Technicians replace failed drives from the front aisle while the server keeps running. We need a hot-swap carrier for one 2.5-inch SAS or SATA drive, handled without tools. It must guide the drive, plug its own connector into the backplane and hold it there, earth it before it plugs in, screen the bay's front against radio noise, pass cooling air, and show activity, fault and locate lights.

The drive follows SFF-8201, up to 15 mm high. The bay is 75.4 mm wide and 17.5 mm high inside, with 1 mm steel walls. In the left wall a slot 9 mm high, centred 8 mm above the floor, begins 1.2 mm behind the wall's front edge, with 5 mm free outside the wall. Seated, the drive's connector end is 114.9 mm behind that edge. Its connector takes up to 45 N over the last 4 mm. Five sprung status contacts (3.3 V, ground, clock, data, address; 1 N each) are 122.6 mm behind the edge, at the right. The room is dry.

The maker is a server-hardware firm with sheet-metal, die-casting, machining, moulding, stamping and electronics lines, and suppliers of springs, extrusions, fasteners, cables and plating.

| Target | Limit |
|---|---|
| Yearly volume | 200,000 |
| Works cost, empty | €6 |
| Mass, empty | 40 g |
| Projection ahead of wall edges, shut | 5 mm |
| Hand force to seat | 20 N |
| Release force | 3 to 10 N |
| Grip stands out on release | at least 6 mm |
| Pull on grip | 30 N |
| Brief hard press on release | 50 N |
| Push on seated front, kept off connector | 30 N |
| Drive heat; air rise | 9 W; 15 K |
| Pressure loss at that flow | 15 Pa |
| Openings in screened front | 6 mm across |
| Status current | 50 mA |
| Life | 500 swaps |
| Plastics | UL 94 V-0 |

## Design

**Less than three millimetres a side**

The drive is 69.85 wide and the bay 75.4, which leaves 2.8 mm a side for support, guidance, springs and screw heads. I measure x rearward from the back of the front crossmember, y from the centre-line and z from the bay floor.

A folded steel tray is the obvious cheap body. With 0.4 mm sides it leaves over 2 mm of rattle each side, so it needs formed guides as well as springs. Zinc could fill the gap, but two solid sides of 110 x 2 x 16 mm weigh about 46 g, over the whole 40 g allowance. Plastic alone is light, but gives the drive no earth and puts its screws on material that creeps.

So I split the job. A moulded PC-ABS frame has two slides 2.05 thick, 75 across the outside. Inside them hang L-shaped rails of 0.4 mm half-hard 304, 70.1 apart, with the drive on their shelves at z = 1. Four M3 x 3 wafer-head screws, fitted with the drive, pass through the rails and enter it by 2.6. Their 1.2 mm heads sit in holes through the slides and clamp only steel. They bear on the rails' bare outer faces, so the earth path doesn't rely on the filmed inner face.

The €6 aim makes the rails do more. Each has two bowed springs lanced from its wall, standing 0.7 proud of the slide to centre the carrier and earth it. Each also has its own hook, and the right one ends in the bracket for the status contacts. That saves four loose springs and their fixings.

**Forty-five newtons at a thumb**

A plain push-in carrier asks the full 45 N of the hand, against 20 allowed. I therefore use a lever across the front, pivoted at the left, with a forked heel that takes the bay wall's front edge. The cam prong bears 8.2 mm from the pivot and the grip is at 47, a ratio of 5.7. Shut, 45 N needs 45 × 8.2 / 47 = 7.9 N. From 45° to shut the cam draws 7 mm, which covers the connector's 4 mm. The shorter prong pushes on the wall's front edge when the lever opens and unplugs the drive.

The lever opens 63° and its heel then stops on a slanted face in the frame's corner, inside the slides' width. This is its hardest case. The load on the stop face centres some 5.9 mm from the pivot, so a 30 N pull square to the tip puts 30 × 47 / 5.9 = 239 N on the stop and about 268 N on the pin. A 2 mm steel pin bearing over 2 mm in each ear sees 268 / 8 = 34 MPa, so I add pads inside the bezel's ears to get that length. PC-ABS yields at about 55 MPa.

A separate button holds the lever's tip with 1 mm of catch. The catch is centred on the button's pivot, so connector force doesn't try to turn the button. Its coil spring has a rate near 0.73 N/mm and is compressed 4.2 mm, giving 3.1 N. By the time the hook clears, the finger pad needs about 5.5 N, before friction. A torsion spring on the lever's hub then swings it out 10°, or 47 × sin 10° = 8 mm, until the short prong meets the wall.

A lug on the bezel's lower ear meets the wall's front edge at seated depth. It is there to take a thumb's push before the connector does.

**A screen that breathes**

Nine watts at 15 K rise needs 9 / (1.2 × 1005 × 15) = 0.5 l/s. The bezel's floor leaves about 385 mm² open, so air passes at 1.3 m/s, with a velocity head of 1 Pa. The lever has a waist and windows so that it doesn't cover the vents.

Behind the crossmember stands a shield of 0.1 mm 301 stainless with 36 holes, at most 4.2 x 3.1 and under 5 across their rounded diagonal. Nineteen fingers rise from its top edge and press on the bay's roof. Conductive foam would close the gap too, but it would be rubbed on every one of 500 swaps. A second 0.1 mm sheet, the ground plate, lies in the seam behind the bezel. Its side fingers touch the bay walls and its top land carries the tips of the shield's fingers. Drag on withdrawal pulls those fingers toward the drive, so four heat-staked studs hold the wall just below their roots.

**Lights from the back of the bay**

The backplane offers power and a bus at the rear right; the lights are wanted in front. A small board in the bracket carries five contact pads. A bought five-way polyimide flex runs along the right slide to a lamp board in the crossmember, which drives the lamps on a 30 mA budget. A clear polycarbonate guide brings out a ring and a centre spot through a window in the lever.

**Making and joining 200,000**

At this volume moulds and progressive dies pay. Frame, bezel, lever and button are injection-moulded in V-0 PC-ABS with 0.5° draft; side cores form the openings across the draw. Rails, shield and ground plate are stamped. The rail bends have an inside radius of at least the strip's thickness, and the blanks lie at 45° to the grain so that no bend runs along it. Pins are knurled and plated; both springs are coiled from stainless wire. Screws and flex are bought.

The order is:

1. Solder and test both boards and the flex as one unit. Pass the contact board through the crossmember's end vent, seat the lamp board and tape the flex down.
2. Fit the button with its spring and the lever with its spring into the bezel. Press in both pins, then add the ground plate and light guide.
3. Set the bezel on the frame, then the shield over its studs, and stake them.
4. Slide the left rail forward 1.3 mm onto its ledge. Put the right rail on sideways and close its hook and hems.
5. Drive two M2 x 8 screws. Each clamps rail tab, shield, frame and ground plate to the bezel; the right one also holds the lamp board.

**Check against the brief**

- Volume: not shown; cycle times and cavities are to be worked out. Cost: not costed yet, and due before release; the sprung rails and two-screw stack serve it.
- Mass: met, 34 g.
- Projection: met, 3.5 mm, or 3.8 at the lever's tip with its play taken up.
- Seating force: to be tested. I estimate 17 N with the hook's ramp, but the fingers' friction comes on top, and so do the status contacts, whose 5 N adds 5 × 8.2 / 47 = 0.9 N at the grip. That leaves 2.1 N for friction; beyond it, the hook's ramp must be eased.
- Release: 5.5 N calculated before friction, to be tested. Grip: met, 8 mm.
- 30 N pull: met on paper in the lever and its seats, with 34 MPa at the pin and about 35 MPa in the lever's waist. The frame's corner at the stop, and the left screw's hold in the bezel, which ties the pin's load back to the frame, are to be tested.
- 50 N press: met on paper, at most 41 MPa in the button.
- 30 N push: the lug is strong enough, at 30 × 0.9 / 1.7 = 16 MPa. It is the only stop and sits at the left, so a push further right can turn the carrier within its side play; what then reaches the connector is to be tested. If any does, the right needs a lug too.
- Air rise: met if the fans give 0.5 l/s. Pressure loss: missed on paper with a 15 mm drive. The 1.5 mm over it and 1 mm under it need about 12 × 0.000018 × 0.1 × 0.0005 / (0.075 × 0.0015³ + 0.044 × 0.001³) = 36 Pa. The drive must sit lower, and the buyer be asked for a higher bay or a lower drive.
- Openings: missed at the sides. The cam's swing leaves a 5.7 x 8 mm window at the left, and at each side a gap of some 4 mm between shield and ground plate is open over most of the height. The holes in the shield comply. Shield, ground plate and the frame's front corners must be changed together before release, to close both side gaps and the cam's window and still let the cam swing and the flex pass. The model still has both side gaps and the cam's window.
- Earth first: met. The rear side springs reach the walls some 85 mm before seating.
- Tools: none for the swap. Changing the drive in its carrier takes a screwdriver; the buyer must be asked whether that will do.
- Lights: not shown. The lamps and their driver aren't in the model yet, and how ring and spot show three signals is to be settled.
- Status current: 30 mA budgeted, to be measured.
- Life: to be tested, once the shield's top webs are widened.
- V-0: specified, not yet shown. The four large mouldings are V-0 PC-ABS. Common clear PC often reaches only V-2, so the light guide's is ordered in a grade rated V-0 at 1 mm, its thinnest wall. The film on the rails, the boards, the flex and its tape are ordered to V-0 too. The suppliers' ratings are to be checked at the thickness used. These grades may cost more, and the lights' brightness through the guide is to be tested.

Some weak spots stay open. Without a drive, the left shelf's free end may begin to yield at about 7 N, so that end must be stiffened; until then empty carriers need care. The webs in the shield's top row are estimated to reach the strip's elastic limit when the fingers are pressed hard and dragged, so they must be wider. The rails' 0.4 mm inside radius needs a drive with broken lower edges; whether all have them is a question for the buyer. Nothing here keeps out liquid.

design.py (build123d, millimetres) builds the pieces and their assembly, and ends with product, the parts list, where each made piece names the folder of its shop programs. Its other words: bodies: what moves as one, the first standing still; joins: how the copies of a body hold; joints: a tree, each at 0 in the pose drawn; after: joints that move first; holds_by: the pair that keeps a setting, or hand, or load; flexible: thin and springy; stops: copies that meet at the end of a range; springs: their two ends; order: each copy with the way it comes from, and how far; show: about six seconds of the product at work; set: formed after fitting; part_of: the larger machine; yearly: how many are made in a year; spec: the ratings, loads, sizes and flows of such a product; aside: pushed off its place meanwhile; tools: tool points with their payload. Part 1 of 2:

FILE: design.py
"""Hot-swap carrier for one 2.5-inch drive. x runs from the bezel to the connector end; the right side is -y."""
from math import asin, atan, cos, degrees, hypot, radians, tan

from build123d import *


# Drive seat, SFF-8201: M3 side holes 3 above the drive's base
DRIVE_WIDTH, DRIVE_HEIGHT, DRIVE_PLAY, HOLE_PITCH, HOLE_RISE, HOLE_D = 69.85, 15, 0.25, 76.6, 3, 3.4
SHELF_Z, FRONT_HOLE_X = 1, 12.5
HOLE_Z = SHELF_Z + HOLE_RISE
DRIVE_HOLES = [(FRONT_HOLE_X, HOLE_Z), (FRONT_HOLE_X + HOLE_PITCH, HOLE_Z)]

# Stock and general sizes
STEEL, STEEL_R = 0.4, 0.4  # rail strip and its inside bend radius
STRIP = "half-hard to ASTM A666, 760 MPa yield; blue film, rated UL 94 V-0, on the drive's side, bare on the other"  # as the rails' strip is ordered
FOIL, FOIL_R = 0.1, 0.6  # spring strip and its inside bend radius
BOARD, WALL, DRAFT, CORNER = 0.8, 1.2, 0.5, 0.5
HEIGHT = SHELF_Z + DRIVE_HEIGHT  # the slides stand just over the drive's lid
BOTTOM = FOIL
TOP, MID = BOTTOM + HEIGHT, BOTTOM + HEIGHT / 2

# Steel rails
RAIL_Y, RAIL_TOP, RAIL_FRONT = (DRIVE_WIDTH + DRIVE_PLAY) / 2, 8.5, 2.8
SHELF_Y, SHELF_END, SHELF_R = 22, 106, 1.5
TAB_Y, TAB_OVER = 32, 3  # front tab, and how far it stands over its screw
TAB_CUT_Y, TAB_CUT_Z = 27, 2.2  # the right tab is cut back for air
LEAF_XS, LEAF_Z, LEAF_W, LEAF_GAP, LEAF_WINDOW = (18, 62.5), 4.6, 2.4, 0.6, 20.5
LEAF_RUNS = [(0, 27, 1), (0.4, -43, 22), (0.3, 0, 0)]  # 0.7 proud; pressed flush, it stays elastic and its tip clears the drive
RELIEF_X, RELIEF_Y, RELIEF_TOP = (14.5, 34.5), 33.9, 2
PEG_XS, PEG_Z, PEG_L, PEG_H, PEG_PLAY = (47.3, 93.6), 4.2, 4, 3.4, 0.3
WALL_END, STEP_X, FINGER_TOP, FINGER_END = 97.5, 91, 11.5, 103
HOOK_R, HOOK_LEG, LEDGE, HOOK_PLAY = 0.6, 1.3, 1, 0.2  # each rail's hook grips a ledge of its slide: the left one is slid on, the right one folded over
HOOK_RUNS = [(0, 180, HOOK_R), (HOOK_LEG, 0, 0)]
SHELF_HOLES, SHELF_HOLE_D = [(41, 32.3), (98.5, 32.3)], 2.5
LUG_W, LUG_L, LUG_Z = 2.2, 1.2, RAIL_TOP - STEEL - STEEL_R  # lug in the right slide's front window
LANCE_X, LANCE_END, LANCE_Z, LANCE_W = 102.5, 107, 3.2, 1.2  # hook in the right slide's lower slot

# Contact bracket at the right rail's tip
BRACKET_X, BRACKET_Y, BRACKET_Z = 109.6, 29.5, (5.8, 15)
HEM_R, HEM_LEG, LOW_HEM_Y = BOARD / 2, 1.2, 31.5  # the hems are crimped on the contact board, the upper one on its earth land
HEM_RUNS = [(0, 180, HEM_R), (HEM_LEG, 0, 0)]
HOOK_OPEN, HEM_OPEN = 90, 15  # degrees that the right rail's hook and hems stand open until it is fitted
TAIL_Y, TAIL_TOP = (31.2, 34), 4.2
BEND_X, PLATE_Y = BRACKET_X - STEEL_R, RAIL_Y - STEEL_R - LEAF_GAP
CONTACT_X = BRACKET_X + STEEL
CONTACT_Y, CONTACT_LEG_Y, CONTACT_FOOT = 35, 31.7, 2.4  # contact board

# Frame: two slides and the crossmember between them. The bay is the server maker's own, taken at 75.4 between its walls
SLIDE_IN, SLIDE_OUT = RAIL_Y + STEEL, 37.5
SLIDE_FRONT, LEFT_END, RIGHT_END = -2.2, 109, 111
NOSE_L, NOSE_LEAD = 4, 0.8  # lead-in at each slide's end, in width and height
SEAM_X, CROSS_Y, GUSSET = -4.5, 34.3, 2
CROSS_X = SEAM_X + FOIL
PAD_X, PAD_RISE = (17, 34), 0.4  # guide pad on top of each slide
BOW_X, BOW_RISE, BOW_TOP, SLIDE_BOTTOM = (16, 35), 0.8, 1.9, 0.3  # bowed strip under the front spring
HEAD_HOLE = 5.8  # the drive's four M3 x 3 screws, fitted with it, suit its side threads of 3 deep and have wafer heads of 5.5 x 1.2: they bear on the rails' bare side and earth the drive
WINDOW_END, WINDOW_Z = 6.5, (LUG_Z, 14.4)
UPPER_SLOT, REAR_SLOT_L, REAR_SLOT_H, LEDGE_L = (101.5, 13.2), 6.5, 1.8, 2.2
LEFT_HOOK_HOLE = (FINGER_END, FINGER_END + 3, (RAIL_TOP - 1, FINGER_TOP + 0.3))
RIGHT_HOOK_HOLE = (LANCE_X, LANCE_X - LEDGE_L + REAR_SLOT_L, (LANCE_Z - REAR_SLOT_H / 2, LANCE_Z + REAR_SLOT_H / 2))

# Bezel
FACE_X, BROW_X, BEZEL_Y, EAR_R = -15.3, -12.9, 35.8, 5
BROW_Y = (-20.2, -18)
POCKET_X, POCKET_Y, POCKET_DEPTH, RIB_END, RIB_W = -12.1, 33.4, 0.5, -11, 0.6  # the fingers' tips lie behind a rim and between ribs
FLOOR_X, ROOM_H, ROOM_Y = SEAM_X - WALL, 13.4, 34.3  # room for lever and button
EDGE = 0.6  # chamfer inside the spring strip's bends
GRILLE_X, GRILLE_H, GRILLE_PITCH, GRILLE_COUNT, RECESS = (-13, -10), 3, 4.4, 3, 0.6  # slots in the right end
SCREW_Y, SCREW_D, SCREW_L, BOSS_D, BOSS_FRONT, BOSS_LEAD = 24.2, 2, 8, 4, -8, 0.3
SCREW_HOLE, BOSS_HOLE, PILOT_HOLE = SCREW_D + 0.4, BOSS_D + 0.2, 0.8 * SCREW_D
SCREW_Z = {1: MID, -1: 5.5}  # the left one in line with the cam, the right one under the flex circuit
SCREWS = [(side * SCREW_Y, z) for side, z in SCREW_Z.items()]
PIN_D, PIN_L, PIN_TIGHT, PIN_PLAY, PIN_CHAMFER = 2, 15.8, 0.02, 0.15, 0.2
KNURL_L = 1.4  # a knurl at each pin's top end, drawn plain, rises to 2.2 and bites into the bezel
SEAT_R, SEAT_GAP = 2.3, 11.4  # pads inside both ears lengthen the seats of the lever's pin
CAGE_X, STOP_FRONT, STOP_Y = -11.8, -14.6, (37.3, 39)  # a lug on the lower ear meets the cage's front at seated depth

# Vents through bezel, ground plate and crossmember
VENT_YS, VENT_W, VENT_H = (-9, 0, 9, 18), 8, 13  # the light guide stands in the first
END_VENT_Y, END_BAND = (-33.1, -26.8), 6  # behind the button, over and under its spring; the grille feeds them
END_VENT_ZS = [(MID + s * END_BAND / 2, MID + s * VENT_H / 2) for s in (-1, 1)]
RIB_YS = [(a + b) / 2 for a, b in zip(VENT_YS, VENT_YS[1:])]
VENT_RIB = VENT_YS[1] - VENT_YS[0] - VENT_W

# Lever, about its pivot
PIVOT, SWING = (-9, 30), 63
BAR_FRONT, BAR_BACK, BAR_END, HUB_R = -6.2, -1.8, -47, 3.1
SPINE, SPINE_END = 0.6, -38  # back of the bar from the hub to the head
FORK_H, BODY_H, RIM_H = 7.2, 12.8, 15.6
ARBOR_D, ARBOR_H = 3.8, SEAT_GAP - 0.3  # the hub runs from pad to pad, and carries the spring
BODY_BACK, RIM_BACK, HEEL_END = -2.6, -4.2, 4  # over and under the fork, the heel ends where it swings clear of the left fingers
WAIST_Y, HEEL_RAMP, HEAD_RAMP = (-32.5, -11.5), 6.5, 2.5
HEAD_LEAD, HEAD_WINDOW = 1.2, (-45.2, -34.4, -4.6, 4.6)  # chamfer that leads the head between the bezel's plates, and its window for light and air
SLOTS = [(-16, -5.7, 3.2), (-24.5, -17.5, 4), (-33, -26, 4.6)]  # ends and height of each vent in the bar
CORE_R, CORE_W, CORE_ARC = 3.5, 2.2, (75, 195)
EJECT_PRONG, CAM_PRONG, FORK_ROOT = (-4.4, 10), (-1.6, 12.7), 6.2  # the fork takes the cage's edge, 1 thick and 1.2 wide
CAM_BACK = [(0.7, CAM_PRONG[1]), (HUB_R, 4.5)]
CATCH_X, CATCH = -4.3, 1.3  # 1 under the hook, which has 0.4 to spare when it snaps
NOTCH_Y, NOTCH_H = 27.4, FORK_H + 0.8  # room for the cam's swing, through the left front corner

# Release button, about its pivot
ROCKER, PRESS = (-8.1, -17.8), 17
FINGER_PAD_Y, FINGER_PAD_D = -9.3, 8
KEY_FRONT, KEY_BACK, KEY_Y, ARM_Y, ROCKER_R, TAIL = -7, -5.6, (-14.8, 0.5), (-3.1, -1.2), 2.1, 3.4
COIL_Y, COIL_D, COIL_WIRE, COIL_FREE, COIL_TURNS, SPIGOT_D = -29, 4.8, 0.45, 12.2, 6, 3.5
COIL_X = ROCKER[0] + KEY_BACK
COIL_L = FLOOR_X - COIL_X

# Lever spring
WIRE, WIND_R, WIND_PITCH, WIND_TURNS, LEG, PRELOAD = 0.35, 2.2, 0.37, 4, 5.5, 55
LEG_ANGLES = [degrees(asin((x - WIRE / 2) / hypot(WIND_R, LEG)) - atan(WIND_R / LEG)) for x in (-BODY_BACK, FLOOR_X - PIVOT[0])]
WIND_ANGLE = 360 * WIND_TURNS + 180 - sum(LEG_ANGLES)
WIND_H, WIND_Z = WIND_PITCH * WIND_ANGLE / 360, MID + FORK_H / 2 + WIRE / 2 + 0.05

# Lamp board and light guide
LAMP_X, LAMP_Y, LAMP_H = -WALL - BOARD, (5.2, 13, 27.2), 12.6  # a tongue behind the light guide, then the full height behind the button
LENS_Y, LENS_D, LENS_FRONT, ROD_D = VENT_YS[0], 7, -15, 2
FLANGE_W, FLANGE_H, FLANGE_T, FOOT_PLAY = VENT_W - 0.4, 9.2, 1, 0.25

# Flex circuit: its two stiffened ends are separate boards, soldered to it on the bench
FLEX_T, FLEX_PITCH, FLEX_Z, FLEX_LAP, FLEX_MARGIN = 0.12, 0.8, 11.2, 1.5, 0.55
FLEX_NETS = ["+3V3", "SDA", "SCL", "ADDR", "GND"]  # activity and alert travel on the bus
FLEX_ZS = [FLEX_Z + FLEX_PITCH * (n - 2) for n in range(len(FLEX_NETS))]

# Shield and its fingers
FINGERS, FINGER_PITCH, FINGER_GAP, SHIELD_Y = 19, 3.6, 0.9, 33.2
FINGER_ROOT, CREST_X, TIP_X, FINGER_RISE, FINGER_FALL, CREST_R = TOP - 0.6, -4.6, -11.4, 21, 15, 1.5
GAP_YS = [FINGER_PITCH * (n - FINGERS / 2) for n in range(1, FINGERS)]
SKIRT_X = -10.5
MESH_W, MESH_H, MESH_WEB, MESH_ROWS = 4.2, 3.1, 0.3, 4
MESH_YS = [sum(END_VENT_Y) / 2, *(y + s * (MESH_W + MESH_WEB) / 2 for y in VENT_YS for s in (-1, 1))]
MESH_ZS = [MID + (MESH_H + MESH_WEB) * (n - (MESH_ROWS - 1) / 2) for n in range(MESH_ROWS)]
STUD_D, STUD_PLAY, STUD_HEAD, STUD_HEAD_H = 1.2, 0.25, 2.4, 0.5  # heat-staked studs of the crossmember hold the wall under the fingers' roots
STUD_Y, STUD_Z, STUD_LAND = RIB_YS[1], 13.6, 2.8  # one stands on the crossmember's rib, with a land in the mesh
STUDS = [(y, STUD_Z) for y in (-25, -15, STUD_Y, 24)]

# Ground plate: the side fingers, and the land on which the top fingers lie
LAND_X, LAND_Y, LAND_R, WING_Y = POCKET_X + 0.2, 32.8, 0.9, 34.4
LAND_NOTCH = RIB_END + 0.2 - LAND_X  # round the bezel's ribs
WING_RUNS = [(0, -90, FOIL_R), (0.4, 90, FOIL_R), (0.2, 62, FOIL_R), (3.2, 62, 1)]
LEFT_TIP, RIGHT_TIP, LEFT_WING_W, RIGHT_WING_W = 0.5, 1.6, 3.1, 11
LAND_RUNS = [(0, 90, LAND_R), (SEAM_X - LAND_R - LAND_X, 0, 0)]
WEB_Z = (BOTTOM + LAND_R, TOP - LAND_R)

UPWARD = (Align.CENTER, Align.CENTER, Align.MIN)


def span(u0, u1, v0, v1, r=0, mode=Mode.ADD):
    """A rectangle between its edges, in the open sketch."""
    with Locations(((u0 + u1) / 2, (v0 + v1) / 2)):
        size = abs(u1 - u0), abs(v1 - v0)
        return RectangleRounded(*size, r, mode=mode) if r else Rectangle(*size, mode=mode)


def corners(sketch, *points):
    return [sketch.vertices().sort_by_distance(p)[0] for p in points]


def turned(point, angle, about):
    """Where a point of the lever or button lies once it has turned about its pin."""
    p = Vector(point).rotate(Axis.Z, angle)
    return about[0] + p.X, about[1] + p.Y


def bent(start, heading, runs, thick):
    """The section of a bent strip. Each run of its middle line is a straight, a turn to the left and the inside radius."""
    with BuildSketch() as section:
        with BuildLine():
            at, way = Vector(start), Vector(1, 0).rotate(Axis.Z, heading)
            for length, turn, radius in runs:
                if length:
                    at = Line(at, at + way * length) @ 1
                if turn:
                    at = JernArc(at, way, radius + thick / 2, turn) @ 1
                    way = way.rotate(Axis.Z, turn)
        trace(line_width=thick)
    return section.sketch


def opened(runs, angle):
    """A hook or hem of the rails that stops so many degrees short."""
    (_, turn, radius), (leg, _, _) = runs
    return [(0, turn - angle, radius), (leg + radians(angle) * (radius + STEEL / 2), 0, 0)]


def side_plane(y):
    """x and z at that y; it faces -y."""
    return Plane.XZ.offset(-y)


def slide_openings(side):
    """All that the side core forms in the left (1) or right (-1) slide."""
    outside = SLIDE_OUT + 0.1
    hook_x, hook_end, hook_z = LEFT_HOOK_HOLE if side > 0 else RIGHT_HOOK_HOLE
    with BuildPart() as cores:
        with BuildSketch(side_plane(outside)):
            for x in LEAF_XS:
                span(x - 1, x + LEAF_WINDOW - 1.5, BOW_TOP, LEAF_Z + LEAF_W / 2 + LEAF_GAP, CORNER)
            with Locations(DRIVE_HOLES):
                Circle(HEAD_HOLE / 2)
            span(hook_x - HOOK_PLAY, hook_end, *hook_z, CORNER)
            if side < 0:
                with Locations(UPPER_SLOT):
                    RectangleRounded(REAR_SLOT_L, REAR_SLOT_H, CORNER)
        extrude(amount=outside - SLIDE_IN)
        with BuildSketch(side_plane(outside)):  # the hook lies sunk on its ledge
            span(hook_x - LEDGE_L, hook_end, *hook_z, CORNER)
        extrude(amount=outside - SLIDE_IN - LEDGE)
        if side > 0:  # the cam swings into the corner and stops on its slanted face
            with BuildPart() as notch:
                with BuildSketch(side_plane(outside)):
                    span(SEAM_X - 1, RAIL_FRONT, MID - NOTCH_H / 2, MID + NOTCH_H / 2, 0.2)
                extrude(amount=outside - NOTCH_Y, taper=DRAFT)
                tip, root = (Vector(turned(p, -SWING, PIVOT)) for p in CAM_BACK)
                on_stop = lambda x: (x, root.Y + (x - root.X) * (tip.Y - root.Y) / (tip.X - root.X))
                with BuildSketch():
                    Polygon(on_stop(SEAM_X), on_stop(-EDGE), (RAIL_FRONT, on_stop(-EDGE)[1]), (RAIL_FRONT, outside), (SEAM_X, outside), align=None)
                extrude(amount=TOP, mode=Mode.INTERSECT)
        else:  # window for the flex circuit
            with BuildSketch(side_plane(outside)):
                span(SEAM_X - 1, WINDOW_END, *WINDOW_Z, CORNER)
            extrude(amount=outside + END_VENT_Y[0] + CORNER, taper=DRAFT)
    return cores.part if side > 0 else mirror(cores.part, Plane.XZ)


def cross_openings():
    """All that the front core forms in the crossmember."""
    front, heights = Plane.YZ.offset(SEAM_X), (MID - VENT_H / 2, MID + VENT_H / 2)
    with BuildPart() as cores:
        with BuildSketch(front):  # lamp board
            span(END_VENT_Y[0], LENS_Y, *heights, CORNER)
        extrude(amount=LAMP_X + BOARD - SEAM_X, taper=DRAFT)
        with BuildSketch(front):  # the bezel's left boss
            span(VENT_YS[-1], NOTCH_Y, *heights, CORNER)
        extrude(amount=LAMP_X - SEAM_X, taper=DRAFT)
        with BuildSketch(front):  # the contact board goes in through the end vent
            span(*END_VENT_Y, *heights, CORNER)
            for first, last in (VENT_YS[:2], VENT_YS[2:]):
                span(first - VENT_W / 2, last + VENT_W / 2, *heights, CORNER)
            span(STUD_Y - STUD_HEAD / 2, STUD_Y + STUD_HEAD / 2, STUD_Z - STUD_HEAD / 2, TOP, CORNER, Mode.SUBTRACT)  # the rib widens under its stud
            with Locations(SCREWS):
                Circle(SCREW_HOLE / 2)
        extrude(amount=-SEAM_X, taper=DRAFT)
    return cores.part


def make_frame(staked=True):
    with BuildPart() as frame:
        with BuildSketch(Plane.XY.offset(HOLE_Z)):
            half = lambda s, end: [(CROSS_X, s * CROSS_Y), (SLIDE_FRONT, s * CROSS_Y), (SLIDE_FRONT, s * SLIDE_OUT), (end - NOSE_L, s * SLIDE_OUT),
                                   (end, s * (SLIDE_OUT - NOSE_LEAD)), (end, s * SLIDE_IN), (GUSSET, s * SLIDE_IN), (0, s * (SLIDE_IN - GUSSET))]
            Polygon(*half(-1, RIGHT_END), *half(1, LEFT_END)[::-1], align=None)
        extrude(amount=TOP, taper=DRAFT, both=True)
        with BuildSketch(side_plane(SLIDE_OUT + 1)):
            with BuildLine():
                Polyline((PAD_X[0], TOP), (SEAM_X, TOP), (SEAM_X, BOTTOM), (GUSSET, BOTTOM),
                         (GUSSET + 2, SLIDE_BOTTOM), (BOW_X[0] - 1.5, SLIDE_BOTTOM), (BOW_X[0], BOW_RISE))
                ThreePointArc((BOW_X[0], BOW_RISE), (sum(BOW_X) / 2, BOTTOM), (BOW_X[1], BOW_RISE))
                Polyline((BOW_X[1], BOW_RISE), (BOW_X[1] + 1.5, SLIDE_BOTTOM), (SHELF_END, SLIDE_BOTTOM), (RIGHT_END + 1, SLIDE_BOTTOM + NOSE_LEAD),
                         (RIGHT_END + 1, TOP - NOSE_LEAD), (SHELF_END - 2, TOP), (PAD_X[1], TOP))
                ThreePointArc((PAD_X[1], TOP), (sum(PAD_X) / 2, TOP + PAD_RISE), (PAD_X[0], TOP))
            make_face()
        extrude(amount=2 * (SLIDE_OUT + 1), mode=Mode.INTERSECT)
        nose = frame.edges().filter_by(lambda e: e.center().Y > SLIDE_IN and e.center().X > LEFT_END - 0.3 and e.length < 2.5)
        fillet(nose, 2)
        with BuildSketch(Plane.XZ):
            Polygon((-EDGE, BOTTOM), (0, BOTTOM), (0, BOTTOM + EDGE), align=None)
        extrude(amount=SLIDE_IN - GUSSET, both=True, mode=Mode.SUBTRACT)
        for side, travel in ((1, HOOK_LEG), (-1, 0)):
            with BuildSketch(side_plane(side * (SLIDE_IN + 0.1))), Locations([(x + travel / 2, PEG_Z) for x in PEG_XS]):  # pegs that carry the rail
                RectangleRounded(PEG_L - travel - 2 * PEG_PLAY, PEG_H - PEG_PLAY, CORNER)
            extrude(amount=side * STEEL)
            add(slide_openings(side), mode=Mode.SUBTRACT)
        add(cross_openings(), mode=Mode.SUBTRACT)
        head = STUD_HEAD if staked else STUD_D  # as moulded, a stud is as much longer as its head takes
        with BuildSketch(Plane.YZ.offset(FOIL)), Locations(STUDS):
            Circle(STUD_D / 2)
        extrude(amount=-WALL)
        with BuildSketch(Plane.YZ.offset(FOIL)), Locations(STUDS):
            Circle(head / 2)
        extrude(amount=STUD_HEAD_H * (STUD_HEAD / head) ** 2)
    return frame.part


def rail_body(end, top, screw_z):
    """What both rails share, drawn on the left: shelf, wall, front tab, leaf springs and holes."""
    wall = side_plane(SLIDE_IN)
    with BuildPart() as rail:
        with BuildSketch(Plane.YZ.offset(RAIL_FRONT)):
            add(bent((SHELF_Y, SHELF_Z - STEEL / 2), 0, [(RAIL_Y - STEEL_R - SHELF_Y, 90, STEEL_R), (top - SHELF_Z - STEEL_R, 0, 0)], STEEL))
        extrude(amount=end - RAIL_FRONT)
        with BuildSketch(side_plane(TAB_Y)):
            add(bent((RAIL_FRONT, SHELF_Z - STEEL / 2), 180, [(RAIL_FRONT - FOIL - STEEL - STEEL_R, -90, STEEL_R), (screw_z + TAB_OVER - SHELF_Z - STEEL_R, 0, 0)], STEEL))
        extrude(amount=TAB_Y - SHELF_Y)
        with BuildSketch(Plane.YZ), Locations((SCREW_Y, screw_z)):
            Circle(SCREW_HOLE / 2)
        extrude(amount=1, mode=Mode.SUBTRACT)
        with BuildSketch(wall):
            with Locations(DRIVE_HOLES):
                Circle(HOLE_D / 2)
            with Locations([(x, PEG_Z) for x in PEG_XS]):
                RectangleRounded(PEG_L, PEG_H, CORNER)
            for x in LEAF_XS:
                span(x - LEAF_GAP, x + LEAF_WINDOW, LEAF_Z - LEAF_W / 2 - LEAF_GAP, LEAF_Z + LEAF_W / 2 + LEAF_GAP)
                span(x - LEAF_GAP, x, LEAF_Z - LEAF_W / 2, LEAF_Z + LEAF_W / 2, mode=Mode.SUBTRACT)
        extrude(amount=STEEL, mode=Mode.SUBTRACT)
        with BuildSketch(wall):
            span(*RELIEF_X, 0, RELIEF_TOP)
        extrude(amount=SLIDE_IN - RELIEF_Y, mode=Mode.SUBTRACT)
        with BuildSketch(Plane.XY.offset(LEAF_Z)):
            for x in LEAF_XS:
                add(bent((x, RAIL_Y + STEEL / 2), 0, LEAF_RUNS, STEEL))
        extrude(amount=LEAF_W / 2, both=True)
    return rail.part

def make_left_rail():
    with BuildPart() as rail:
        add(rail_body(SHELF_END, FINGER_TOP, SCREW_Z[1]))
        with BuildSketch(side_plane(SLIDE_IN)) as trim:  # leaves the low wall, its step and the finger
            Polygon((RAIL_FRONT, RAIL_TOP), (STEP_X, RAIL_TOP), (STEP_X, FINGER_TOP), (FINGER_END, FINGER_TOP), (FINGER_END, RAIL_TOP), (WALL_END, RAIL_TOP),
                    (WALL_END, 0), (LEFT_END, 0), (LEFT_END, TOP), (RAIL_FRONT, TOP), align=None)
            fillet(corners(trim, (STEP_X, FINGER_TOP), (STEP_X, RAIL_TOP), (WALL_END, RAIL_TOP)), CORNER)
        extrude(amount=SLIDE_IN - RELIEF_Y, mode=Mode.SUBTRACT)
        fillet(rail.edges().filter_by(Axis.Z).group_by(Axis.X)[-1], SHELF_R)
        fillet(rail.edges().filter_by(Axis.Z).sort_by_distance((WALL_END, RELIEF_Y, SHELF_Z))[0], LEAF_GAP)
        fillet(rail.edges().filter_by(Axis.Y).sort_by_distance((RAIL_FRONT, RAIL_Y, RAIL_TOP))[0], SHELF_R)
        with BuildSketch(Plane.XY.offset(RAIL_TOP)):  # hook through the slide's square hole
            add(bent((FINGER_END, RAIL_Y + STEEL / 2), 0, HOOK_RUNS, STEEL))
        extrude(amount=FINGER_TOP - RAIL_TOP)
    return rail.part


def make_right_rail(hook=HOOK_RUNS, hem=HEM_RUNS):
    with BuildPart() as rail:
        add(rail_body(BEND_X - LEAF_GAP, RAIL_TOP, SCREW_Z[-1]))
        with BuildSketch(Plane.YZ):
            span(TAB_CUT_Y, RAIL_Y, TAB_CUT_Z, TOP, CORNER)
        extrude(amount=FOIL + STEEL, mode=Mode.SUBTRACT)
        with BuildSketch():
            span(SHELF_END, RIGHT_END, 0, TAIL_Y[0], SHELF_R)
            with Locations(SHELF_HOLES):
                Circle(SHELF_HOLE_D / 2)
        extrude(amount=SHELF_Z, mode=Mode.SUBTRACT)
        fillet(rail.edges().filter_by(Axis.Z).sort_by_distance((SHELF_END, SHELF_Y, SHELF_Z))[0], SHELF_R)
        with BuildSketch(side_plane(SLIDE_IN)):  # reliefs for lug and hook
            span(RAIL_FRONT, RAIL_FRONT + LUG_W, LUG_Z, RAIL_TOP)
            span(RAIL_FRONT + LUG_W, RAIL_FRONT + LUG_W + LEAF_GAP, LUG_Z - LEAF_GAP, RAIL_TOP)
            span(LANCE_X - LEAF_GAP, LANCE_END, LANCE_Z - LANCE_W / 2 - LEAF_GAP, LANCE_Z + LANCE_W / 2 + LEAF_GAP)
            span(LANCE_X - LEAF_GAP, LANCE_X, LANCE_Z - LANCE_W / 2, LANCE_Z + LANCE_W / 2, mode=Mode.SUBTRACT)
        extrude(amount=STEEL, mode=Mode.SUBTRACT)
        with BuildSketch(Plane.YZ.offset(RAIL_FRONT)):
            add(bent((RAIL_Y + STEEL / 2, LUG_Z), 90, [(0, -90, STEEL_R), (LUG_L, 0, 0)], STEEL))
        extrude(amount=LUG_W)
        with BuildSketch(Plane.XY.offset(LANCE_Z)):
            add(bent((LANCE_X, RAIL_Y + STEEL / 2), 0, hook, STEEL))
        extrude(amount=LANCE_W / 2, both=True)
        with BuildSketch(side_plane(TAIL_Y[1])):  # the shelf's tail stands up and backs the contact board's leg
            add(bent((BEND_X - LEAF_GAP, SHELF_Z - STEEL / 2), 0, [(LEAF_GAP, 90, STEEL_R), (TAIL_TOP - SHELF_Z - STEEL_R, 0, 0)], STEEL))
        extrude(amount=TAIL_Y[1] - TAIL_Y[0])
        with BuildSketch(Plane.XY.offset(BRACKET_Z[0])):  # contact bracket: arm, plate and two hems
            add(bent((BEND_X - LEAF_GAP, RAIL_Y + STEEL / 2), 0, [(LEAF_GAP, -90, STEEL_R), (LEAF_GAP, 0, 0)], STEEL))
        extrude(amount=RAIL_TOP - BRACKET_Z[0])
        with BuildSketch(Plane.YZ.offset(BRACKET_X)):
            span(BRACKET_Y, PLATE_Y, *BRACKET_Z)
        extrude(amount=STEEL)
        for z, y, way in ((BRACKET_Z[0], LOW_HEM_Y, -1), (BRACKET_Z[1], PLATE_Y, 1)):
            with BuildSketch(side_plane(y)):
                add(bent((BRACKET_X + STEEL / 2, z), way * 90, [(leg, -way * turn, radius) for leg, turn, radius in hem], STEEL))
            extrude(amount=y - BRACKET_Y)
        mirror(about=Plane.XZ, mode=Mode.REPLACE)
    return rail.part


def bezel_slots():
    """All that the side core forms in the bezel's right end."""
    with BuildPart() as cores:
        with BuildSketch(side_plane(-BEZEL_Y)):
            with Locations((sum(GRILLE_X) / 2, MID)), GridLocations(0, GRILLE_PITCH, 1, GRILLE_COUNT):
                Rectangle(GRILLE_X[1] - GRILLE_X[0], GRILLE_H)
        extrude(amount=ROOM_Y - BEZEL_Y - 0.2)
        with BuildSketch(side_plane(-BEZEL_Y)):  # the side finger's tip sinks in here
            span(GRILLE_X[1], SEAM_X, BOTTOM + WALL, TOP - WALL / 2)
        extrude(amount=-RECESS)
    return cores.part


def finger_pocket():
    """The pocket that the top core forms in the bezel, with a rib between each two fingers."""
    with BuildPart() as core:
        with BuildSketch(Plane.XY.offset(TOP)):
            span(POCKET_X, 0, -POCKET_Y, POCKET_Y, CORNER)
            for y in GAP_YS:
                span(POCKET_X, RIB_END, y - RIB_W / 2, y + RIB_W / 2, mode=Mode.SUBTRACT)
        extrude(amount=HEIGHT)
    return core.part


def vents(mode=Mode.ADD):
    """The openings in the bezel's floor and in the ground plate, in the open sketch."""
    with Locations([(y, MID) for y in VENT_YS]):
        RectangleRounded(VENT_W, VENT_H, CORNER, mode=mode)
    for heights in END_VENT_ZS:
        span(*END_VENT_Y, *heights, CORNER, mode)


def make_bezel():
    stop_x, stop_y = turned((KEY_BACK, KEY_Y[0]), PRESS, ROCKER)
    parting, floor = Plane.YZ.offset(SEAM_X - EDGE), Plane.YZ.offset(FLOOR_X)
    low, high = MID - ROOM_H / 2 - 0.2, MID + ROOM_H / 2 + 0.2
    pad_in, pad_out = SCREW_Y - BOSS_D / 2, SCREW_Y + BOSS_D / 2
    with BuildPart() as bezel:
        with BuildSketch(parting):
            span(-BEZEL_Y, PIVOT[1] + EAR_R, BOTTOM, TOP + POCKET_DEPTH)
        extrude(amount=-FACE_X, both=True, taper=DRAFT)
        with BuildSketch(Plane.XY.offset(-1)):
            Polygon((0, -SLIDE_OUT), (0, SLIDE_OUT), (PIVOT[0], SLIDE_OUT), PIVOT, (BROW_X, PIVOT[1]), (BROW_X, BROW_Y[1]),
                    (FACE_X, BROW_Y[0]), (FACE_X, -SLIDE_OUT), align=None)
            with Locations(PIVOT):
                Circle(EAR_R)
            span(SEAM_X, 0, -SLIDE_OUT, SLIDE_OUT, mode=Mode.SUBTRACT)
        extrude(amount=TOP + 2, mode=Mode.INTERSECT)
        fillet(bezel.faces().sort_by(Axis.X)[0].edges().sort_by(Axis.Y)[0], 1)
        with BuildPart():  # depth stop
            with BuildSketch(parting):
                span(0, STOP_Y[1], BOTTOM, MID)
            extrude(amount=FACE_X, taper=DRAFT)
            with BuildSketch() as lug:
                Polygon((BROW_X, pad_in), (FLOOR_X, PIVOT[1]), (FLOOR_X - 1, PIVOT[1] + EAR_R - 0.2), (CAGE_X, STOP_Y[0]), (CAGE_X, STOP_Y[1] + 1),
                        (STOP_FRONT, STOP_Y[1] + 1), (STOP_FRONT, PIVOT[1]), align=None)
                fillet(corners(lug, (CAGE_X, STOP_Y[0])), 0.3)
            extrude(amount=MID, mode=Mode.INTERSECT)
        add(finger_pocket(), mode=Mode.SUBTRACT)
        with BuildSketch(Plane.XZ):
            Polygon((SEAM_X - EDGE, TOP), (SEAM_X, TOP - EDGE), (SEAM_X, TOP), align=None)
        extrude(amount=POCKET_Y, both=True, mode=Mode.SUBTRACT)
        with BuildSketch(Plane.YZ.offset(FACE_X)):
            span(-ROOM_Y, STOP_Y[1] + 1, MID - ROOM_H / 2, MID + ROOM_H / 2, 0.3)
        extrude(amount=FLOOR_X - FACE_X, taper=DRAFT, mode=Mode.SUBTRACT)
        with BuildPart():  # pads round the lever's pin
            with BuildSketch(floor):
                span(PIVOT[1] - SEAT_R, PIVOT[1] + SEAT_R, low, MID - SEAT_GAP / 2)
                span(PIVOT[1] - SEAT_R, PIVOT[1] + SEAT_R, MID + SEAT_GAP / 2, high)
            extrude(amount=BROW_X - FLOOR_X, taper=DRAFT)
            with BuildSketch():
                SlotCenterPoint((FLOOR_X, PIVOT[1]), PIVOT, 2 * SEAT_R)
            extrude(amount=TOP, mode=Mode.INTERSECT)
        with BuildSketch(floor), Locations([(y, MID) for y in RIB_YS]):  # ribs between the vents, on which the shut lever lies
            Rectangle(VENT_RIB, high - low)
        extrude(amount=PIVOT[0] + SPINE - FLOOR_X, taper=DRAFT)
        with BuildSketch(floor):  # ledge that stops the pressed button
            span(-ROOM_Y - 0.2, stop_y + 0.7, MID - END_BAND / 2, MID + END_BAND / 2)
        extrude(amount=stop_x - FLOOR_X, taper=DRAFT)
        with BuildSketch(floor), Locations((COIL_Y, MID)):
            Circle(SPIGOT_D / 2)
        extrude(amount=-1.5, taper=5)
        with BuildSketch(floor):  # screw pads; the left one spans both plates and takes the cam's load
            span(-pad_out, -pad_in, low, SCREW_Z[-1] + BOSS_D / 2)
            Polygon((pad_in, low), (pad_out, low), (pad_out, WIND_Z - 1), (SCREW_Y, WIND_Z + 1), (SCREW_Y, high), (pad_in, high), align=None)
        extrude(amount=BOSS_FRONT - FLOOR_X, taper=DRAFT)
        with BuildSketch(floor), Locations(SCREWS):
            Circle(BOSS_D / 2)
        extrude(amount=LAMP_X - FLOOR_X)
        chamfer(bezel.edges().group_by(Axis.X)[-1], BOSS_LEAD)
        with BuildSketch(Plane.YZ.offset(LAMP_X)), Locations(SCREWS):
            Circle(PILOT_HOLE / 2)
        extrude(amount=BOSS_FRONT - LAMP_X, mode=Mode.SUBTRACT)
        with BuildSketch(floor):
            vents()
            with Locations((LENS_Y, MID)):
                Rectangle(VENT_W, FLANGE_H, mode=Mode.SUBTRACT)
                Circle(LENS_D / 2 + 0.1)
            span(NOTCH_Y, SLIDE_OUT, MID - NOTCH_H / 2, MID + NOTCH_H / 2, CORNER)
        extrude(amount=WALL, mode=Mode.SUBTRACT)
        with BuildSketch(), Locations(PIVOT, ROCKER):
            Circle((PIN_D - PIN_TIGHT) / 2)
        extrude(amount=TOP, mode=Mode.SUBTRACT)
        add(bezel_slots(), mode=Mode.SUBTRACT)
    return bezel.part


def lever_windows():
    """The head's window round the light guide and the vents in the bar."""
    with BuildPart() as cores:
        with BuildSketch(Plane.YZ.offset(BAR_FRONT - 0.1)):
            span(*HEAD_WINDOW, 1.5)
            for *ends, height in SLOTS:
                span(*ends, -height / 2, height / 2, 1)
        extrude(amount=SPINE - BAR_FRONT + 0.2, taper=DRAFT)
    return cores.part


def make_lever():
    head = [(BAR_BACK, BAR_END), (SPINE, SPINE_END)]
    with BuildPart() as lever:
        with BuildSketch() as plan:
            with BuildLine():
                Polyline((HUB_R, 0), *CAM_BACK[::-1], CAM_PRONG, (CAM_PRONG[0], FORK_ROOT), (EJECT_PRONG[0] + 0.2, FORK_ROOT), EJECT_PRONG,
                         (BAR_FRONT, EJECT_PRONG[1]), (BAR_FRONT, BAR_END), (CATCH_X, BAR_END), (CATCH_X, BAR_END - CATCH),
                         (CATCH_X + 0.4, BAR_END - CATCH), *head, (SPINE, SPINE - HUB_R))
                CenterArc((SPINE, 0), HUB_R - SPINE, -90, 90)
            make_face()
            fillet(corners(plan, (BAR_FRONT, EJECT_PRONG[1]), EJECT_PRONG), 0.8)
            fillet(corners(plan, (EJECT_PRONG[0], FORK_ROOT), (CAM_PRONG[0], FORK_ROOT), CAM_PRONG, *CAM_BACK, (SPINE, SPINE - HUB_R)), 1)
        extrude(amount=FORK_H / 2)
        draft(lever.faces().filter_by(Axis.Z, reverse=True), Plane.XY, DRAFT)
        with BuildSketch():  # between the bezel's plates
            Polygon((BAR_FRONT, BAR_END), *head, (SPINE, WAIST_Y[0]), (BODY_BACK, WAIST_Y[0]), (BODY_BACK, HEEL_END), (BAR_FRONT, HEEL_END), align=None)
        extrude(amount=BODY_H / 2, taper=DRAFT)
        chamfer(lever.edges().group_by(Axis.Z)[-1].sort_by(Axis.X)[-3:].sort_by(Axis.Y)[:2], HEAD_LEAD)
        with BuildSketch():  # in front of them, round the ear
            span(BAR_FRONT, RIM_BACK, BAR_END, HEEL_END)
            Circle(EAR_R + 0.25, mode=Mode.SUBTRACT)
        extrude(amount=RIM_H / 2, taper=DRAFT)
        with BuildSketch():
            Circle(ARBOR_D / 2)
        extrude(amount=ARBOR_H / 2, taper=DRAFT)
        with BuildSketch(Plane.YZ.offset(SPINE)):  # the waist lets air past
            Polygon((WAIST_Y[0] - HEAD_RAMP, RIM_H / 2), (WAIST_Y[0], FORK_H / 2), (WAIST_Y[1], FORK_H / 2), (WAIST_Y[1] + HEEL_RAMP, RIM_H / 2), align=None)
        extrude(amount=BAR_FRONT - SPINE, mode=Mode.SUBTRACT)
        with BuildSketch(Plane.XY.offset(1)):  # the heel is cored
            SlotArc(Edge.make_circle(CORE_R, Plane.XY, *CORE_ARC), CORE_W)
        extrude(amount=RIM_H / 2, taper=-DRAFT, mode=Mode.SUBTRACT)
        mirror(about=Plane.XY)
        with BuildSketch(Plane.XY.offset(-BODY_H / 2)):  # the heel swings over the depth stop
            span(BAR_FRONT, 0, WAIST_Y[1], HEEL_END)
        extrude(amount=-RIM_H, mode=Mode.SUBTRACT)
        Cylinder((PIN_D + PIN_PLAY) / 2, RIM_H, mode=Mode.SUBTRACT)
        add(lever_windows(), mode=Mode.SUBTRACT)
    return lever.part


def make_button():
    tail_x = FLOOR_X - ROCKER[0]
    with BuildPart() as button:
        with BuildSketch() as plan:  # key, arm, hub and the tail that stops it on the bezel's floor
            span(KEY_FRONT, KEY_BACK, *KEY_Y)  # its left end is the hook
            span(KEY_BACK, 0, *ARM_Y)
            Polygon((0, ARM_Y[0]), (ROCKER_R, -1.2), (tail_x, 1), (tail_x, TAIL), (tail_x - 1.4, TAIL), (-ROCKER_R, 1.2), (-ROCKER_R, ARM_Y[0]), align=None)
            fillet(corners(plan, (KEY_FRONT, KEY_Y[0]), (KEY_FRONT, KEY_Y[1]), (-ROCKER_R, 1.2), (ROCKER_R, -1.2), (0, ARM_Y[0])), 0.6)
            fillet(corners(plan, (KEY_BACK, ARM_Y[0])), 2)
        extrude(amount=BODY_H / 2, taper=DRAFT)
        mirror(about=Plane.XY)
        with BuildSketch(Plane.YZ.offset(KEY_BACK - 0.1)), Locations((COIL_Y - ROCKER[1], 0)):
            Circle(SPIGOT_D / 2)
        extrude(amount=1.5, taper=5)
        with BuildSketch(Plane.YZ.offset(KEY_FRONT + 0.1)), Locations((FINGER_PAD_Y, 0)):
            Circle(FINGER_PAD_D / 2)
        extrude(amount=-0.3, taper=45)
        Cylinder((PIN_D + PIN_PLAY) / 2, BODY_H, mode=Mode.SUBTRACT)
    return button.part


def make_light_guide():
    """Along z from the bezel's rear face: a tube for the ring of light, and a rod for the fault lamp in its centre."""
    length = SEAM_X - LENS_FRONT
    with BuildPart() as guide:
        with BuildSketch():
            RectangleRounded(FLANGE_W, FLANGE_H, CORNER)
        extrude(amount=-FLANGE_T)
        with BuildSketch(Plane.XY.offset(-FLANGE_T)), GridLocations(0, FLANGE_H - FLANGE_T, 1, 2):  # feet that the lamp board stops
            RectangleRounded(FLANGE_W - 2 * CORNER, FLANGE_T, 0.4)
        extrude(amount=SEAM_X - LAMP_X + FLANGE_T + FOOT_PLAY)
        with BuildSketch():
            Circle(LENS_D / 2)
        extrude(amount=length, taper=DRAFT)
        with BuildSketch(Plane.XY.offset(-FLANGE_T)):
            Circle(LENS_D / 2 - WALL)
        extrude(amount=length + FLANGE_T - WALL, taper=DRAFT, mode=Mode.SUBTRACT)
        with BuildSketch(Plane.XY.offset(length - WALL)):
            Circle(ROD_D / 2)
        extrude(amount=WALL - length - FLANGE_T, taper=DRAFT)
    return guide.part


def finger_runs():
    """Skirt, wall, rise and fall of the shield. The fingers' tips lie on the ground plate's land."""
    rise, fall = radians(FINGER_RISE), radians(FINGER_FALL)
    crest_z = TOP + FOIL + FOIL / 2 / cos(fall) + (CREST_X - TIP_X) * tan(fall)
    corner_z = crest_z - (FOIL / 2 - CREST_X) * tan(rise)
    root_set, crest_set = (FOIL_R + FOIL / 2) * tan(radians(90 - FINGER_RISE) / 2), (CREST_R + FOIL / 2) * tan((rise + fall) / 2)
    return [(-SKIRT_X - FOIL_R, 90, FOIL_R), (corner_z - root_set - FOIL - FOIL_R, 90 - FINGER_RISE, FOIL_R),
            ((FOIL / 2 - CREST_X) / cos(rise) - root_set - crest_set, FINGER_RISE + FINGER_FALL, CREST_R), ((CREST_X - TIP_X) / cos(fall) - crest_set, 0, 0)]


def mesh_hole(y, z):
    """The edges of a hole in the shield's wall, in y and z. The two beside a stud leave it a land."""
    ends = [y - MESH_W / 2, y + MESH_W / 2]
    if z == MESH_ZS[-1] and abs(y - STUD_Y) < MESH_W:
        ends = [ends[0], STUD_Y - STUD_LAND / 2] if y < STUD_Y else [STUD_Y + STUD_LAND / 2, ends[1]]
    return *ends, z - MESH_H / 2, z + MESH_H / 2


def make_shield():
    with BuildPart() as shield:
        with BuildSketch(Plane.XZ):
            add(bent((SKIRT_X, FOIL / 2), 0, finger_runs(), FOIL))
        extrude(amount=SHIELD_Y, both=True)
        with BuildSketch(Plane.XY.offset(FINGER_ROOT)), Locations([(FOIL, y) for y in GAP_YS]):
            Rectangle(-FACE_X, FINGER_GAP, align=(Align.MAX, Align.CENTER))
        extrude(amount=HEIGHT, mode=Mode.SUBTRACT)
        with BuildSketch(Plane.YZ):
            for hole in [mesh_hole(y, z) for y in MESH_YS for z in MESH_ZS]:
                span(*hole, CORNER)
            with Locations(STUDS):
                Circle((STUD_D + STUD_PLAY) / 2)
            with Locations(SCREWS):
                Circle(SCREW_HOLE / 2)
            span(TAB_Y, SHIELD_Y, MID - NOTCH_H / 2, MID + NOTCH_H / 2)  # room for the open cam
        extrude(amount=FOIL, mode=Mode.SUBTRACT)
    return shield.part

def make_ground_plate():
    web_x = SEAM_X + FOIL / 2
    with BuildPart() as plate:
        with BuildSketch(Plane.YZ.offset(SEAM_X)):  # web between bezel and frame
            span(-WING_Y, WING_Y, *WEB_Z)
            span(NOTCH_Y, WING_Y, WEB_Z[0] + LEFT_WING_W, WEB_Z[1] - LEFT_WING_W, mode=Mode.SUBTRACT)
            vents(Mode.SUBTRACT)
            with Locations(SCREWS):
                Circle(BOSS_HOLE / 2, mode=Mode.SUBTRACT)
        extrude(amount=FOIL)
        with BuildSketch(Plane.XZ):  # land for the top fingers
            add(bent((web_x, WEB_Z[1]), 90, LAND_RUNS, FOIL))
        extrude(amount=LAND_Y, both=True)
        with BuildSketch(Plane.XY.offset(TOP)), Locations([(LAND_X, y) for y in GAP_YS]):
            Rectangle(2 * LAND_NOTCH, FINGER_GAP)
        extrude(amount=FOIL, mode=Mode.SUBTRACT)
        for z in (WEB_Z[0], WEB_Z[1] - LEFT_WING_W):  # left fingers, under and over the cam
            with BuildSketch(Plane.XY.offset(z)):
                add(bent((web_x, WING_Y), 90, [*WING_RUNS, (LEFT_TIP, 0, 0)], FOIL))
            extrude(amount=LEFT_WING_W)
        with BuildSketch(Plane.XY.offset(MID)):
            add(bent((web_x, WING_Y), 90, [*WING_RUNS, (RIGHT_TIP, 0, 0)], FOIL))
            mirror(about=Plane.XZ, mode=Mode.REPLACE)
        extrude(amount=RIGHT_WING_W / 2, both=True)
    return plate.part


def make_lamp_board():
    """x is the carrier's -y, y its z."""
    with BuildPart() as board:
        with BuildSketch() as outline:
            span(*LAMP_Y[:2], MID - FLANGE_H / 2, MID + FLANGE_H / 2)
            span(*LAMP_Y[1:], MID - LAMP_H / 2, MID + LAMP_H / 2)
            fillet(outline.vertices(), CORNER)
            with Locations((SCREW_Y, SCREW_Z[-1])):
                Circle(SCREW_HOLE / 2, mode=Mode.SUBTRACT)
        extrude(amount=BOARD)
    return board.part


def make_contact_board():
    """x is the carrier's y, y its z. Its pads meet the backplane's status connector, the server maker's own."""
    with BuildPart() as board:
        with BuildSketch() as outline:
            span(-CONTACT_Y, -BRACKET_Y, *BRACKET_Z)
            span(-CONTACT_Y, -CONTACT_LEG_Y, CONTACT_FOOT, BRACKET_Z[0])
            fillet(corners(outline, (-CONTACT_LEG_Y, BRACKET_Z[0])), CORNER)
        extrude(amount=BOARD)
    return board.part


def make_flat_cable():
    """Its loop in the right slide's window is slack."""
    loop_y, run_y, bend = SLIDE_OUT - 0.3, SLIDE_IN - FLEX_T / 2, 0.4
    front, rear = LAMP_X - FLEX_T / 2, CONTACT_X + BOARD + FLEX_T / 2
    with BuildPart() as cable:
        with BuildSketch():
            with BuildLine():
                FilletPolyline((front, FLEX_MARGIN + FLEX_LAP - LAMP_Y[2]), (front, -loop_y), (0.5, -loop_y), (0.5 + loop_y - run_y, -run_y), (rear, -run_y),
                               (rear, FLEX_MARGIN + FLEX_LAP - CONTACT_Y), radius=bend)
            trace(line_width=FLEX_T)
        extrude(amount=(len(FLEX_NETS) + 1) * FLEX_PITCH / 2, both=True)
    return cable.part


def make_lever_spring():
    with BuildPart() as spring:
        with BuildSketch(Plane.XY.offset(WIND_H / 2)):
            Circle(WIND_R + WIRE / 2 + 0.01)
            Circle(WIND_R - WIRE / 2 - 0.01, mode=Mode.SUBTRACT)
        extrude(amount=(WIND_H + WIRE) / 2 + 0.01, both=True)
        for x, z, angle in ((-WIND_R, 0, -LEG_ANGLES[0]), (WIND_R, WIND_H, LEG_ANGLES[1])):
            with BuildSketch(Plane.XZ.rotated((0, 0, angle))), Locations((x, z)):
                Circle(WIRE / 2)
            extrude(amount=LEG)
    return spring.part


def make_button_spring():
    with BuildPart() as spring:
        with BuildSketch():
            Circle(COIL_D / 2)
            Circle(COIL_D / 2 - COIL_WIRE, mode=Mode.SUBTRACT)
        extrude(amount=COIL_L)
    return spring.part


def make_pin():
    with BuildPart() as pin:
        Cylinder(PIN_D / 2, PIN_L, align=UPWARD)
        chamfer(pin.edges().filter_by(GeomType.CIRCLE), PIN_CHAMFER)
    return pin.part


def make_screw():
    """M2 x 8 thread-forming screw with a wafer head and a cross recess."""
    with BuildPart() as screw:
        with BuildSketch():
            Circle(SCREW_D)
        extrude(amount=0.7)
        with BuildSketch():
            Circle(SCREW_D / 2)
        extrude(amount=-SCREW_L)
        with BuildSketch(Plane.XY.offset(0.7)), PolarLocations(0, 2, angular_range=180):
            Rectangle(2, 0.5)
        extrude(amount=-0.6, mode=Mode.SUBTRACT)
    return screw.part


def facing(x, y, z, way):
    """A place whose z points to the rear (1) or to the front (-1), and whose y points up."""
    return Location(Plane((x, y, z), x_dir=(0, way, 0), z_dir=(way, 0, 0)))


if __name__ == "__main__":
    pin, screw = make_pin(), make_screw()
    assembly = Compound(children=[
        Location() * make_frame(),  # Frame-1
        Location() * make_left_rail(),  # Left rail-1
        Location() * make_right_rail(),  # Right rail-1
        Location() * make_bezel(),  # Bezel-1
        Location() * make_shield(),  # Shield-1
        Location() * make_ground_plate(),  # Ground plate-1
        Location((*PIVOT, MID)) * make_lever(),  # Lever-1
        Location((*PIVOT, WIND_Z)) * make_lever_spring(),  # Lever spring-1
        Location((*ROCKER, MID)) * make_button(),  # Button-1
        facing(COIL_X, COIL_Y, MID, 1) * make_button_spring(),  # Button spring-1
        *[Location((*at, MID - PIN_L / 2)) * pin for at in (PIVOT, ROCKER)],  # Pin
        facing(SEAM_X, LENS_Y, MID, -1) * make_light_guide(),  # Light guide-1
        facing(LAMP_X + BOARD, 0, 0, -1) * make_lamp_board(),  # Lamp board-1
        facing(CONTACT_X, 0, 0, 1) * make_contact_board(),  # Contact board-1
        Location((0, 0, FLEX_Z)) * make_flat_cable(),  # Flat cable-1
        *[facing(FOIL + STEEL, y, z, 1) * screw for y, z in SCREWS],  # Screw
    ])

LEVER_LEG = (*turned((-WIND_R, -LEG), -LEG_ANGLES[0], PIVOT), WIND_Z)
BEZEL_LEG = (*turned((WIND_R, -LEG), LEG_ANGLES[1], PIVOT), WIND_Z + WIND_H)
product = {
    "name": "Hot-swap drive carrier, 2.5-inch",
    "yearly": 200000,
    "part_of": "server",
